**Small wooden gift basket with a carrying handle**

**Who and why**
- Confectioners, florists and gift shops fill it with sweets, biscuits or a small plant.
- The customer carries it home and stands it on a table.
- It is a seasonal article: 20,000 a year in one size.

**What it must hold**
- At least 1.2 litres up to the rim.
- A clear opening of at least 115 mm.
- Wrapped sweets down to 10 mm across must not fall through.

**Carrying**
- 1 kg of goods in use.
- A proof lift of 30 N by the handle, with no joint failing.
- Empty mass 130 g or less.

**Handle**
- It must get out of the way for filling and packing, at least down to horizontal, to either side.
- It stays where it is put, at any angle.
- One finger moves it, without tipping the empty basket.
- At least 110 mm clear under its middle, measured from the rim, so that goods can stand above the rim.

**Size and stance**
- At most 180 mm across and 270 mm high with the handle up, to fit the gift carton.
- It stands flat on a base at least 75 mm across.

**Look and touch**
- Wood, in red and its natural colour.
- No points or splinters that catch a hand, inside or out.

**Environment**
- Heated rooms and dry storage. No outdoor use.

**Interfaces**
- None, apart from the carton and a flat table.

The designer's answer:

**What the numbers ask for**

The basket is a light container that is lifted by two points on its rim. In use it carries 10 N, and the proof lift is 30 N, so each side of the handle takes 15 N. The wood barely notices such loads in tension. The joints will set the sizes: staples near the edge of thin wood, and a pin through the rim.

For the volume I take a body 108 mm high and 150 mm across the rim, drawn in towards the base. The floor will lie 8 mm up, which leaves 100 mm of depth. At a mean inside radius of 67 mm that is π × 67² × 100, or 1.4 litres.

**A wall without weaving**

A woven wall closes itself with one layer, but each crossing is handwork on a curved surface, 20,000 times a year. Strips that run from rim to rim under the floor avoid weaving. Nine of them give eighteen staves, but they also pile up 9 mm thick where they cross, so there is no flat base.

I choose separate staves in two plain layers, nine red ones outside and nine natural ones inside, half a pitch apart. Each is 34 mm wide. At a radius of 73 mm the pitch is 51 mm, so each layer has 17 mm gaps and the other layer covers them with about 8 mm to spare at each edge. Eight staves a layer would leave only 5 mm of overlap. One staple has to catch both layers there, and its legs would come within about 1 mm of an edge, where veneer splits.

The staves are 1 mm poplar veneer with the grain lengthwise, as maple would make the basket some 15 g too heavy. A flat head 34 mm wide would stand 2 mm off a round rim at its edges, so both sides of the head are bent in by about 10 degrees. Below, the wall curves in on a 120 mm radius and turns under through a 12 mm knee. All these bends have inside radii of ten thicknesses or more, which suits damp, hot veneer.

**Eighteen feet in a flat base**

The feet meet like slices of a cake. Each tapers from 34 mm to 18.7 mm at its toe, 27 mm from the axis, which leaves about 1 mm between neighbours. The two layers of feet are clamped between two 3 mm plywood discs. The upper one is the floor, 86 mm across. The lower one is what the basket stands on, and it measures 104 mm. On 86 mm the empty basket would tip at 0.25 N with the handle at 45 degrees, before the handle moves at 0.28 N.

Nine staples hold the stack, each through both discs and one foot of each layer. The stack is 3 + 1 + 1 + 3 = 8 mm, so a staple with 10 mm legs has 2 mm left to clinch flush in the floor. With 4 mm discs nothing would be left. The crowns lie across the grain of the feet.

**A rim that buries its staples**

The rim needs something stiff that also hides the staple points. A beech hoop goes inside the staves and a 19 mm maple veneer band goes outside. The same 10 mm staple passes through band and staves and enters the hoop by 5.8 mm. The hoop is 7 mm thick, so 1.2 mm of wood covers the points. A 6 mm hoop would leave 0.2 mm. The staple crowns stand nearly upright but lean 20 degrees, which puts the two legs on different fibres of the stave.

The hoop is one strip, wrapped past its own start and glued. Both tails are then trimmed flush, which leaves a long scarf of about 74 × 14 mm. At 2 MPa that holds some 2 kN. The scarf lies between the pivots. Across a pivot, only about 1.5 mm of wood would lie inside the glue line, and the rivet's prongs could lift it.

The band laps over its own start by 28 mm, and the ninth rim staple goes through the lap. The lap stands 1.1 mm proud, so it begins 17 degrees round from a pivot, where the rim has already curved clear of the handle leg.

**A handle that stays put**

A fixed handle would be simplest, but it stays over the mouth. A 3 mm wire bail folds, but it presses on the hand over less than a quarter of the width of a 13 mm strip, and in loose eyes it drops. I choose a bent beech strip, 13 × 5 mm with eased edges, whose legs lie outside the band and turn on two split rivets.

The arch reaches 136 mm from the pivots on its inside, far more than the 75 mm radius of the rim. It therefore passes the rim and goes on down until it meets the table at about 131 degrees.

To hold it at any angle I could add a detent or tighten the rivets. A detent holds only at its notches. A rivet clamped on wood goes slack when the wood shrinks. Instead, the handle leaves its form 12 degrees open and is sprung in by 23 mm. Each leg then presses outward on its rivet's head with about 12 N, and a few tenths of shrinkage take little from 23 mm. The friction is 2 × 0.35 × 12 N × 3.4 mm, or about 30 N mm. The handle weighs 0.17 N with its centre of mass 78 mm from the axis, so it needs at most 13 N mm. A 4 mm strip with the same opening would press with half the force, and would be close to sagging once the wood had crept.

**The pivots under 30 N**

The leg pulls at its own mid-thickness, 9.6 mm outside the middle of the hoop, so the rivet also tries to tilt. If the hoop alone resists, the peak pressure is 15/(3 × 7) × (1 + 6 × 9.6/7) = 6.6 MPa. Beech takes 7 to 10 MPa across the grain. The pivot lies 9.5 mm below the rim, which leaves 7.9 mm of hoop above the hole, where the outer end of the rivet presses up. Its inner end presses down, on only 2.9 mm of wood.

With its rounded edges the handle strip has a section modulus of about 50 mm³. At the crown the load adds at most 15 × 77.5/50 = 23 MPa to the 12 × 139/50 = 33 MPa from springing in. Straight-grained beech breaks at about 100 MPa.

**Making it**

- **Staves:** at 180,000 a year of each colour, they are cut from peeled veneer, wetted, bent hot and dried on a form. The red ones are scored into six ribs while flat, 0.3 mm deep, for their look. Their stain is sprayed on, as a water bath would open the bends.
- **Band:** veneer bent hot on a round form, then stained the same way.
- **Hoop and handle:** steamed strip, bent and dried on forms.
- **Discs:** cut from plywood sheet.
- **Bought:** one size of zinc-plated staple for rim and base, and brass-plated split rivets, 3 × 20 mm.

**Order of assembly**

The floor disc goes first, on the steel cap of an upturned form. The inner staves, the outer staves and the foot disc follow, and the base staples are driven and clinched. Off the form, the hoop is set into the rim from above, its scarf turned to a mark between the pivots. The band is then wrapped round, and the rim is stapled. Only now are the pivot holes drilled, through band, stave and hoop together, so that they line up. With nine staves a layer, one pivot passes through an outer stave and the opposite one through an inner stave. Last, the handle is sprung in, and the rivets are pushed through and spread to a stop that doesn't crush the veneer. Two hollows in the setting tool turn the prongs' tips 1 mm into the hoop.

**Check against the brief**

- **Volume:** met, about 1.4 litres against 1.2.
- **Opening:** met, 128.8 mm, and 126.8 mm between the rivets' prongs, where 115 mm is asked.
- **10 mm sweets:** met. The layers overlap everywhere, and the space between them closes to less than 1 mm at the edges of the inner staves.
- **1 kg in use and 30 N proof:** the sums hold for the rivet's pressure and the arch, but the pivot has little margin in the hoop. Whether the 2.9 mm of wood under the rivet's inner end splits has still to be worked out; if it does, the pivot must move up. The rim staples take 30/9 = 3.3 N each on average, but no sum shows what they hold. To be tested.
- **Mass:** not yet shown, about 125 g of the 130 allowed (staves 36, hoop 30, discs 29, handle 18, band and metal 12). With maple staves it would be about 145 g, and a 6 mm hoop saves only 4 g and all but exposes the staple points. The staves are therefore poplar veneer: 80 cm³ × 0.45 g/cm³ is 36 g instead of 56. Poplar of 0.50 g/cm³ would use up 4 of the last 5 g, so a whole sample basket must be weighed, and veneer that is too heavy refused. Poplar is softer, so the staples' hold in it has to be tested.
- **Swing:** met, about 131 degrees each way; horizontal is 90.
- **Staying put:** met when new, 30 against 13 N mm. I expect about 20 N mm after creep. To be tested.
- **One finger without tipping:** to be tested. Upright, the handle moves at 0.21 N at the crown, and the empty basket tips at 0.27 N. When the handle is raised from 45 degrees, it moves at about 0.28 N, and the basket tips at about 0.30 N. A stiffer pivot is therefore no cure for creep. The 0.30 N is barely above 0.28 N, which rests on a guessed friction, so the trial needs a new handle on a basket with poplar staves and the 104 mm disc.
- **Room under the handle:** met, 127 mm against 110.
- **Overall size:** met, 163 mm over the rivet heads and 240 mm high, within 180 and 270 mm.
- **Base:** met, 104 mm against 75.
- **Look:** met, with red outer staves and band, and the other wood in its natural colour.
- **Points and splinters:** to be tested. The staple points are buried or clinched flush. The rivets' prongs lie 1 mm proud inside the hoop, where open tips could scratch a hand, so the tips are turned into the beech. They still need a check by hand, and a trial has to show that the hoop doesn't split. Apart from the handle's long edges, the wood's edges are drawn square, and have to be sanded against splinters.
- **Heated rooms and dry storage:** met for the wall and the pivots, as shrinkage of some tenths is small beside 8 mm of overlap and 23 mm of spring.

One weak spot remains. Each stave head has only one staple, and relies on the band to keep it in line. If a head shifts in the proof lift, the nine free overlaps need staples too.

To the buyer: the trials of the poplar staves, the handle and the rivets hold up the basket's release, the rivets above all, because they could scratch a hand.

design.py (build123d, millimetres) builds the pieces and their assembly, and ends with product, the parts list, where each made piece names the folder of its shop programs. Its other words: bodies: what moves as one, the first standing still; joins: how the copies of a body hold; joints: a tree, each at 0 in the pose drawn; holds_by: the pair that keeps a setting, or hand, or load; order: each copy with the way it comes from, and how far; show: about six seconds of the product at work; set: formed after fitting; carries: the load of its use; yearly: how many are made in a year; spec: the ratings, loads, sizes and flows of such a product.

FILE: design.py
"""Veneer stave basket with a bentwood swing handle."""
from collections import namedtuple
from math import atan, cos, degrees, radians, sin, sqrt, tan

from build123d import *


# Body; angles round it count from the right pivot
RIM_D, HEIGHT = 150, 108
VENEER = 1
FLOOR_D, FOOT_D, DISC_T = 86, 104, 3  # the stave feet are stapled between two discs; the lower one is wider, against tipping

# Band
BAND_H = 19
BAND_R = (RIM_D - VENEER) / 2  # centre line
LAP_END, LAP_GAP = -38, 0.1
LAP = 21  # the band's start lies under the lap
LAP_R = BAND_R + VENEER + LAP_GAP
RAMP_R = 20  # where the band climbs onto its own start
RAMP_L = sqrt((LAP_R - RAMP_R) ** 2 - (BAND_R - RAMP_R) ** 2)
RAMP_TURN = degrees(atan(RAMP_L / (BAND_R - RAMP_R)))

# Hoop
HOOP_D, HOOP_T, HOOP_H = 142.8, 7, 14  # the band bears on the outer staves, these on the inner ones, and those on the hoop
HOOP_R = (HOOP_D - HOOP_T) / 2  # centre line
BORE_R = HOOP_D / 2 - HOOP_T
SCARF_AT, SCARF_R = 55, 63  # the seam leaves the bore here, runs straight, then curves to the outside, all between the pivots
GLUE_LINE = 0.1  # the scarf is filled with glue, which closes the ring before it is trimmed and fitted
SCARF_L = sqrt((HOOP_D / 2 - SCARF_R) ** 2 - (BORE_R - GLUE_LINE - SCARF_R) ** 2)
SCARF_TURN = degrees(atan(SCARF_L / (BORE_R - GLUE_LINE - SCARF_R)))
TIP_R = BORE_R - GLUE_LINE - HOOP_T / 2  # centre line, where the strip starts
INNER_TAIL_R, OUTER_TAIL_R = SCARF_R - HOOP_T / 2, SCARF_R + GLUE_LINE + HOOP_T / 2
OUTER_TAIL_TURN = 63  # it ends short of a feather edge

# Staves
STAVES = 9  # in each layer
PITCH = 360 / STAVES
STAVE_W = 34
Layer = namedtuple("Layer", "radius lean level cup_y cup")  # inside radius at the rim, lean of the wall, level of the feet, place and angle of the cup
OUTER = Layer(72.65, 1.5, DISC_T, 6, 10)
INNER = Layer(72.6, 4, DISC_T + VENEER, 1, 11)
CUP_R = 10  # both sides of the head bend in to follow the hoop
BELLY_R, TUCK = 120, 19  # the belly curves in to this angle from upright
KNEE_R = 12
LAND = 1.5  # straight between two bends
TOE_R, TOE_GAP = 27, 1  # where the tapered feet end, and the room between them
TAPER = tan(radians(PITCH / 2))
TOE_W = 2 * TOE_R * TAPER - TOE_GAP
HEEL_R = TOE_R + (STAVE_W - TOE_W) / 2 / TAPER
RIBS, SCORE_W, SCORE_DEPTH = 6, 0.6, 0.3  # an outer stave is scored into ribs from end to end while flat; on its outside only
SCORES = [STAVE_W * (k / RIBS - 0.5) for k in range(1, RIBS)]

# Handle and pivots
HANDLE_W, HANDLE_T, HANDLE_EDGE = 13, 5, 1.5
HANDLE_RISE = 132  # above the rim
HANDLE_TAIL = 12  # below the pivot
HANDLE_SPRING = 12  # degrees that the free arch stands open; sprung 23 in, each leg presses on its rivet's head with 12 N, a friction of 30 N mm in all
SIDES = (0, 180)
PIVOT_DROP = BAND_H / 2  # below the rim
PIVOT_Z = HEIGHT - PIVOT_DROP
PIVOT_HOLE = 3.2  # for a 3 mm split rivet; drilled through band, stave and hoop in one go, once the rim is stapled
LEG_X = RIM_D / 2 + HANDLE_T  # outside of a leg
ARCH_R = LEG_X - HANDLE_T / 2  # centre line
ARCH_Z = PIVOT_DROP + HANDLE_RISE - LEG_X
SWING = 131.5  # the arch meets the table
RIVET_D, HEAD_D, HEAD_H, HEAD_RIM = 3, 9.5, 1.6, 0.4
PRONG_L, PRONG_W, PRONG_T = 3.5, 2.8, 1
PRONG_TIP = 1  # turned into the hoop, where it can't scratch a hand
GRIP = LEG_X - BORE_R  # the rivet is set to a stop: it draws the leg on to the band, and doesn't crush the veneers

# Staples, of the narrow-crown 4J series
CROWN, WIRE_W, WIRE_T = 5.2, 1.2, 0.6
STAPLE_L = 10
STAPLE_ANGLES = [PITCH * (k + 0.25) for k in range(STAVES)]  # where the two layers overlap
STAPLE_TILT = -20
STAPLE_Z = HEIGHT - 6
LAP_STAPLE_Z = HEIGHT - 9.5  # high enough for both legs to find the hoop
BASE_STAPLE_R = 35  # their crowns lie across the grain of the feet
FLOOR_Z = 2 * (DISC_T + VENEER)


def on_rim(angle, radius, z, spin=0):
    """A place on the side of the basket, with its z pointing outward."""
    return Rot(Z=angle) * Pos(radius, 0, z) * Rot(Y=90) * Rot(Z=spin)


def head_plane(layer):
    """The inside face of a stave's wall: x runs down from the middle of its top end, z points outward."""
    return Plane(Pos(layer.radius, 0, HEIGHT) * Rot(Y=90 + layer.lean))


def straights(layer):
    """Lengths of a stave's wall and of its foot."""
    a, b = radians(layer.lean), radians(TUCK)
    bow_down = BELLY_R * (sin(b) - sin(a)) + LAND * cos(b) + KNEE_R * (1 - sin(b))
    bow_in = BELLY_R * (cos(a) - cos(b)) + LAND * sin(b) + KNEE_R * cos(b)
    wall = (HEIGHT - layer.level - VENEER - bow_down) / cos(a)
    return wall, layer.radius - wall * sin(a) - bow_in - TOE_R


def cup_line(layer):
    """Where one side of the head starts to bend in; it meets the edge just above the belly."""
    return Vector(0, layer.cup_y), Vector(straights(layer)[0] - LAND, STAVE_W / 2)


def bent_strip(layer, out=0):
    """A strip of veneer in a stave's shape, so far out from its inside face, standing round the basket's axis."""
    (top, edge), (wall, foot), mid = cup_line(layer), straights(layer), out + VENEER / 2
    with BuildPart() as strip:
        # Wall, with its cupped head
        with BuildSketch(Plane(top, x_dir=(edge - top).rotate(Axis.Z, 90), z_dir=edge - top)):
            with BuildLine():
                flat = Line((-STAVE_W, mid), (0, mid))
                cup = JernArc(flat @ 1, flat % 1, CUP_R + mid, -layer.cup)
                PolarLine(cup @ 1, STAVE_W, -layer.cup)
            trace(line_width=VENEER)
        extrude(amount=HEIGHT, both=True)
        Box(wall, STAVE_W / 2, STAVE_W, align=(Align.MIN, Align.MIN, Align.CENTER), mode=Mode.INTERSECT)
        mirror(about=Plane.XZ)
        # Belly, knee and foot
        with BuildSketch(Plane.XZ):
            with BuildLine():
                belly = JernArc((wall, mid), (1, 0), BELLY_R + mid, layer.lean - TUCK)
                land = PolarLine(belly @ 1, LAND, layer.lean - TUCK)
                knee = JernArc(land @ 1, land % 1, KNEE_R + mid, TUCK - 90)
                PolarLine(knee @ 1, foot, layer.lean - 90)
            trace(line_width=VENEER)
        extrude(amount=STAVE_W / 2, both=True)
    return head_plane(layer) * strip.part


def make_stave(layer, scores=(), pivot=False):
    with BuildPart() as stave:
        add(bent_strip(layer))
        if scores:
            with BuildPart(mode=Mode.SUBTRACT):
                with Locations(*[(0, y) for y in scores]):
                    Box(2 * RIM_D, SCORE_W, 3 * HEIGHT)
                add(bent_strip(layer, VENEER - SCORE_DEPTH), mode=Mode.INTERSECT)
        with BuildSketch():  # the foot tapers to its sector of the base
            Polygon((TOE_R, TOE_W / 2), (HEEL_R, STAVE_W / 2), (HEEL_R, STAVE_W), (TOE_R, STAVE_W), align=None)
            mirror(about=Plane.XZ)
        extrude(amount=FLOOR_Z, mode=Mode.SUBTRACT)
        if pivot:
            with Locations(on_rim(0, RIM_D / 2, PIVOT_Z)):
                Hole(PIVOT_HOLE / 2, GRIP)
    return stave.part


def make_inner_stave():
    return make_stave(INNER)


def make_inner_pivot_stave():
    return make_stave(INNER, pivot=True)


def make_outer_stave():
    return make_stave(OUTER, SCORES)


def make_outer_pivot_stave():
    return make_stave(OUTER, SCORES, pivot=True)


def make_hoop():
    """One strip, wrapped past its own start and glued to it. Both tails are trimmed flush, which leaves a scarf."""
    with BuildPart() as hoop:  # the bender takes no skived ends, so the scarf is cut after gluing
        with BuildSketch():
            with BuildLine():
                tip = PolarLine(Vector(TIP_R, 0).rotate(Axis.Z, SCARF_AT), SCARF_L, SCARF_AT + 90)
                tail = JernArc(tip @ 1, tip % 1, INNER_TAIL_R, SCARF_TURN)
                turn = JernArc(tail @ 1, tail % 1, HOOP_R, 360 - SCARF_TURN)
                ramp = PolarLine(turn @ 1, SCARF_L, SCARF_AT + 90)
                JernArc(ramp @ 1, ramp % 1, OUTER_TAIL_R, OUTER_TAIL_TURN)
            trace(line_width=HOOP_T)
            Circle(HOOP_D / 2, mode=Mode.INTERSECT)
            Circle(BORE_R, mode=Mode.SUBTRACT)
        extrude(amount=HOOP_H)
        with Locations(*[on_rim(side, RIM_D / 2, HOOP_H - PIVOT_DROP) for side in SIDES]):
            Hole(PIVOT_HOLE / 2, GRIP)
        with Locations(*[on_rim(side, BORE_R, HOOP_H - PIVOT_DROP) * Pos(Y=way * PRONG_L) for side in SIDES for way in (1, -1)]):
            Box(PRONG_W, PRONG_T, 2 * PRONG_TIP, mode=Mode.SUBTRACT)  # not cut beforehand: the rivets' tips press these slots themselves
    return hoop.part


def make_band():
    """One turn of veneer, a short ramp, and the lap over its own start."""
    with BuildPart() as band:
        with BuildSketch():
            with BuildLine():
                start = Vector(BAND_R, 0).rotate(Axis.Z, LAP_END + LAP)
                turn = ThreePointArc(start, (-BAND_R, 0), start.rotate(Axis.Z, RAMP_TURN))
                ramp = Line(turn @ 1, turn @ 1 + (turn % 1) * RAMP_L)
                crest = JernArc(ramp @ 1, ramp % 1, RAMP_R, -RAMP_TURN)
                JernArc(crest @ 1, crest % 1, LAP_R, -LAP)
            trace(line_width=VENEER)
        extrude(amount=BAND_H)
        with Locations(*[on_rim(side, LEG_X, BAND_H - PIVOT_DROP) for side in SIDES]):
            Hole(PIVOT_HOLE / 2, GRIP)
    return band.part


def make_handle():
    """The origin lies on the pivot axis."""
    with BuildPart() as handle:
        with BuildLine(Plane.XZ) as path:
            left = Line((-ARCH_R, -HANDLE_TAIL), (-ARCH_R, ARCH_Z))
            CenterArc((0, ARCH_Z), ARCH_R, 180, -180)
            Line((ARCH_R, ARCH_Z), (ARCH_R, -HANDLE_TAIL))
        with BuildSketch(Plane(left @ 0)):
            RectangleRounded(HANDLE_T, HANDLE_W, HANDLE_EDGE)
        sweep(path=path.wire())
        with Locations(*[on_rim(side, LEG_X, 0) for side in SIDES]):
            Hole(PIVOT_HOLE / 2, GRIP)
    return handle.part


def make_disc(diameter):
    with BuildPart() as disc:
        with BuildSketch():
            Circle(diameter / 2)
        extrude(amount=DISC_T)
    return disc.part


def make_floor_disc():
    return make_disc(FLOOR_D)


def make_foot_disc():
    return make_disc(FOOT_D)


def make_rivet():
    """Split rivet as set: the head bears on z = 0, and the two prongs lie along the inside of the hoop, with their tips turned into it."""
    root = -GRIP - PRONG_T / 2  # cap and shank are one solid, without the slit
    with BuildPart() as rivet:
        with BuildSketch(Plane.XZ):
            with BuildLine():
                side = Polyline((0, HEAD_H), (0, root), (RIVET_D / 2, root), (RIVET_D / 2, 0), (HEAD_D / 2, 0), (HEAD_D / 2, HEAD_RIM))
                TangentArc(side @ 0, side @ 1, tangent=(1, 0))
            make_face()
        revolve()
        with BuildSketch(Plane.XZ) as prongs:
            with Locations((0, -GRIP - BORE_R)):
                Circle(BORE_R)
                Circle(BORE_R - PRONG_T, mode=Mode.SUBTRACT)
            with Locations(*[(way * (PRONG_L + PRONG_T) / 2, -GRIP) for way in (1, -1)]):
                Rectangle(PRONG_L, GRIP, mode=Mode.INTERSECT)
            with Locations(*[(way * PRONG_L, -GRIP - PRONG_T / 2) for way in (1, -1)]):
                Rectangle(PRONG_T, PRONG_T / 2 + PRONG_TIP, align=(Align.CENTER, Align.MIN))
            fillet(prongs.vertices().group_by(Axis.Y)[0], PRONG_T / 2)
        extrude(amount=PRONG_W / 2, both=True)
    return rivet.part


def make_staple(reach, clinch=0):
    """The crown bears on z = 0, and the legs reach down; a clinched staple has its points turned outward."""
    with BuildPart() as staple:
        with BuildSketch(Plane.XZ) as wire:
            with Locations((0, -reach)):
                Rectangle(CROWN, reach + WIRE_T, align=(Align.CENTER, Align.MIN))
                Rectangle(CROWN + 2 * clinch, WIRE_T, align=(Align.CENTER, Align.MIN))
                Rectangle(CROWN - 2 * WIRE_T, reach, align=(Align.CENTER, Align.MIN), mode=Mode.SUBTRACT)
            fillet(wire.vertices().group_by(Axis.Y)[-1], WIRE_T)
        extrude(amount=WIRE_W / 2, both=True)
    return staple.part


def make_rim_staple():
    return make_staple(STAPLE_L - WIRE_T)


def make_base_staple():  # sunk flush from below, and clinched into the floor by the form's steel cap
    return make_staple(FLOOR_Z - WIRE_T, STAPLE_L - FLOOR_Z)


if __name__ == "__main__":
    inner, outer = make_inner_stave(), make_outer_stave()
    staple, clinched, rivet = make_rim_staple(), make_base_staple(), make_rivet()
    assembly = Compound(children=[
        Pos(Z=FLOOR_Z - DISC_T) * make_floor_disc(),  # Floor disc-1
        Location() * make_foot_disc(),  # Foot disc-1
        Location() * make_outer_pivot_stave(),  # Outer pivot stave-1
        *[Rot(Z=k * PITCH) * outer for k in range(1, STAVES)],  # Outer stave
        Rot(Z=180) * make_inner_pivot_stave(),  # Inner pivot stave-1
        *[Rot(Z=180 + k * PITCH) * inner for k in range(1, STAVES)],  # Inner stave
        *[Rot(Z=angle) * Pos(BASE_STAPLE_R, 0, WIRE_T) * Rot(X=180, Z=90) * clinched for angle in STAPLE_ANGLES],  # Base staple
        Pos(Z=HEIGHT - HOOP_H) * make_hoop(),  # Hoop-1
        Pos(Z=HEIGHT - BAND_H) * make_band(),  # Band-1
        *[on_rim(angle, RIM_D / 2, STAPLE_Z, STAPLE_TILT) * staple for angle in STAPLE_ANGLES[:-1]],  # Rim staple
        on_rim(STAPLE_ANGLES[-1], LAP_R + VENEER / 2, LAP_STAPLE_Z, STAPLE_TILT) * staple,  # Rim staple-9
        Pos(Z=PIVOT_Z) * make_handle(),  # Handle-1
        *[on_rim(side, LEG_X, PIVOT_Z, 90) * rivet for side in SIDES],  # Rivet
    ])

RED = "#d0163f paint"  # a red stain that leaves the grain open
PALE = "maple"  # the shade of the bare wood; poplar, beech and plywood are sorted to it
UP, DOWN, OUTWARD = [0, 0, 1], [0, 0, -1], {1: [1, 0, 0], 2: [-1, 0, 0]}
product = {
    "name": "Veneer stave basket with swing handle",
    "yearly": 20000,
    "pieces": {
        "Floor disc": {"folder": "floor_disc", "material": "plywood", "finish": PALE},
        "Foot disc": {"folder": "foot_disc", "material": "plywood", "finish": PALE},
        "Outer stave": {"folder": "outer_stave", "material": "poplar", "finish": RED},
        "Outer pivot stave": {"folder": "outer_pivot_stave", "material": "poplar", "finish": RED},
        "Inner stave": {"folder": "inner_stave", "material": "poplar", "finish": PALE},
        "Inner pivot stave": {"folder": "inner_pivot_stave", "material": "poplar", "finish": PALE},
        "Hoop": {"folder": "hoop", "material": "beech", "finish": PALE},
        "Band": {"folder": "band", "material": "maple", "finish": RED},
        "Handle": {"folder": "handle", "material": "beech", "finish": PALE},
        "Base staple": {"bought": "fine wire staple 410J, 5.2 x 10, zinc plated", "material": "steel", "finish": "zinc steel", "set": True},
        "Rim staple": {"bought": "fine wire staple 410J, 5.2 x 10, zinc plated", "material": "steel", "finish": "zinc steel"},
        "Rivet": {"bought": "split rivet 3 x 20 with 9.5 cap, brass plated", "material": "steel", "finish": "brass", "set": True},
    },
    "bodies": {"basket": [], "handle": ["Handle-1"]},
    # The rivets' prongs are spread over the hoop, not upset
    "joins": [["Rivet-1", "Hoop-1", "stake"], ["Rivet-2", "Hoop-1", "stake"]],
    # No stop but the table: held in the air, the handle turns all round. Both rivets' heads brake it alike
    "joints": [{"name": "swing", "type": "hinge", "on": "basket", "moves": "handle", "at": [0, 0, PIVOT_Z], "axis": [1, 0, 0],
                "range": [-SWING, SWING], "holds_by": ["Rivet-1", "Handle-1"]}],
    "order": [
        {"put": ["Floor disc-1"]},
        *[{"put": [f"{layer} pivot stave-1"] + [f"{layer} stave-{k}" for k in range(1, STAVES)], "from": DOWN, "travel": HEIGHT} for layer in ("Inner", "Outer")],
        {"put": ["Foot disc-1"], "from": DOWN, "travel": 20},
        {"put": [f"Base staple-{k + 1}" for k in range(STAVES)], "from": DOWN, "travel": 20},
        {"put": ["Hoop-1"], "from": UP, "travel": 25},
        {"put": ["Band-1"], "from": UP, "travel": 25},
        *[{"put": [f"Rim staple-{k}"], "from": [cos(radians(a)), sin(radians(a)), 0], "travel": 20} for k, a in enumerate(STAPLE_ANGLES, 1)],
        {"put": ["Handle-1"], "from": UP, "travel": 30},  # after the pivot holes are drilled through the stapled rim
        *[{"put": [f"Rivet-{k}"], "from": way, "travel": 25} for k, way in OUTWARD.items()],
    ],
    "carries": [{"on": ["Floor disc-1"], "newtons": 10}],  # 1 kg in use; the pull on the handle below is the proof load
    "spec": {"size": [2 * (LEG_X + HEAD_H), RIM_D, HEIGHT + HANDLE_RISE], "loads": [{"on": "Handle-1", "newtons": 30, "way": UP}]},
    "show": [{"move": {"swing": 125}, "seconds": 1.5}, {"move": {"swing": -125}, "seconds": 3}, {"move": {"swing": 0}, "seconds": 1.5}],
}
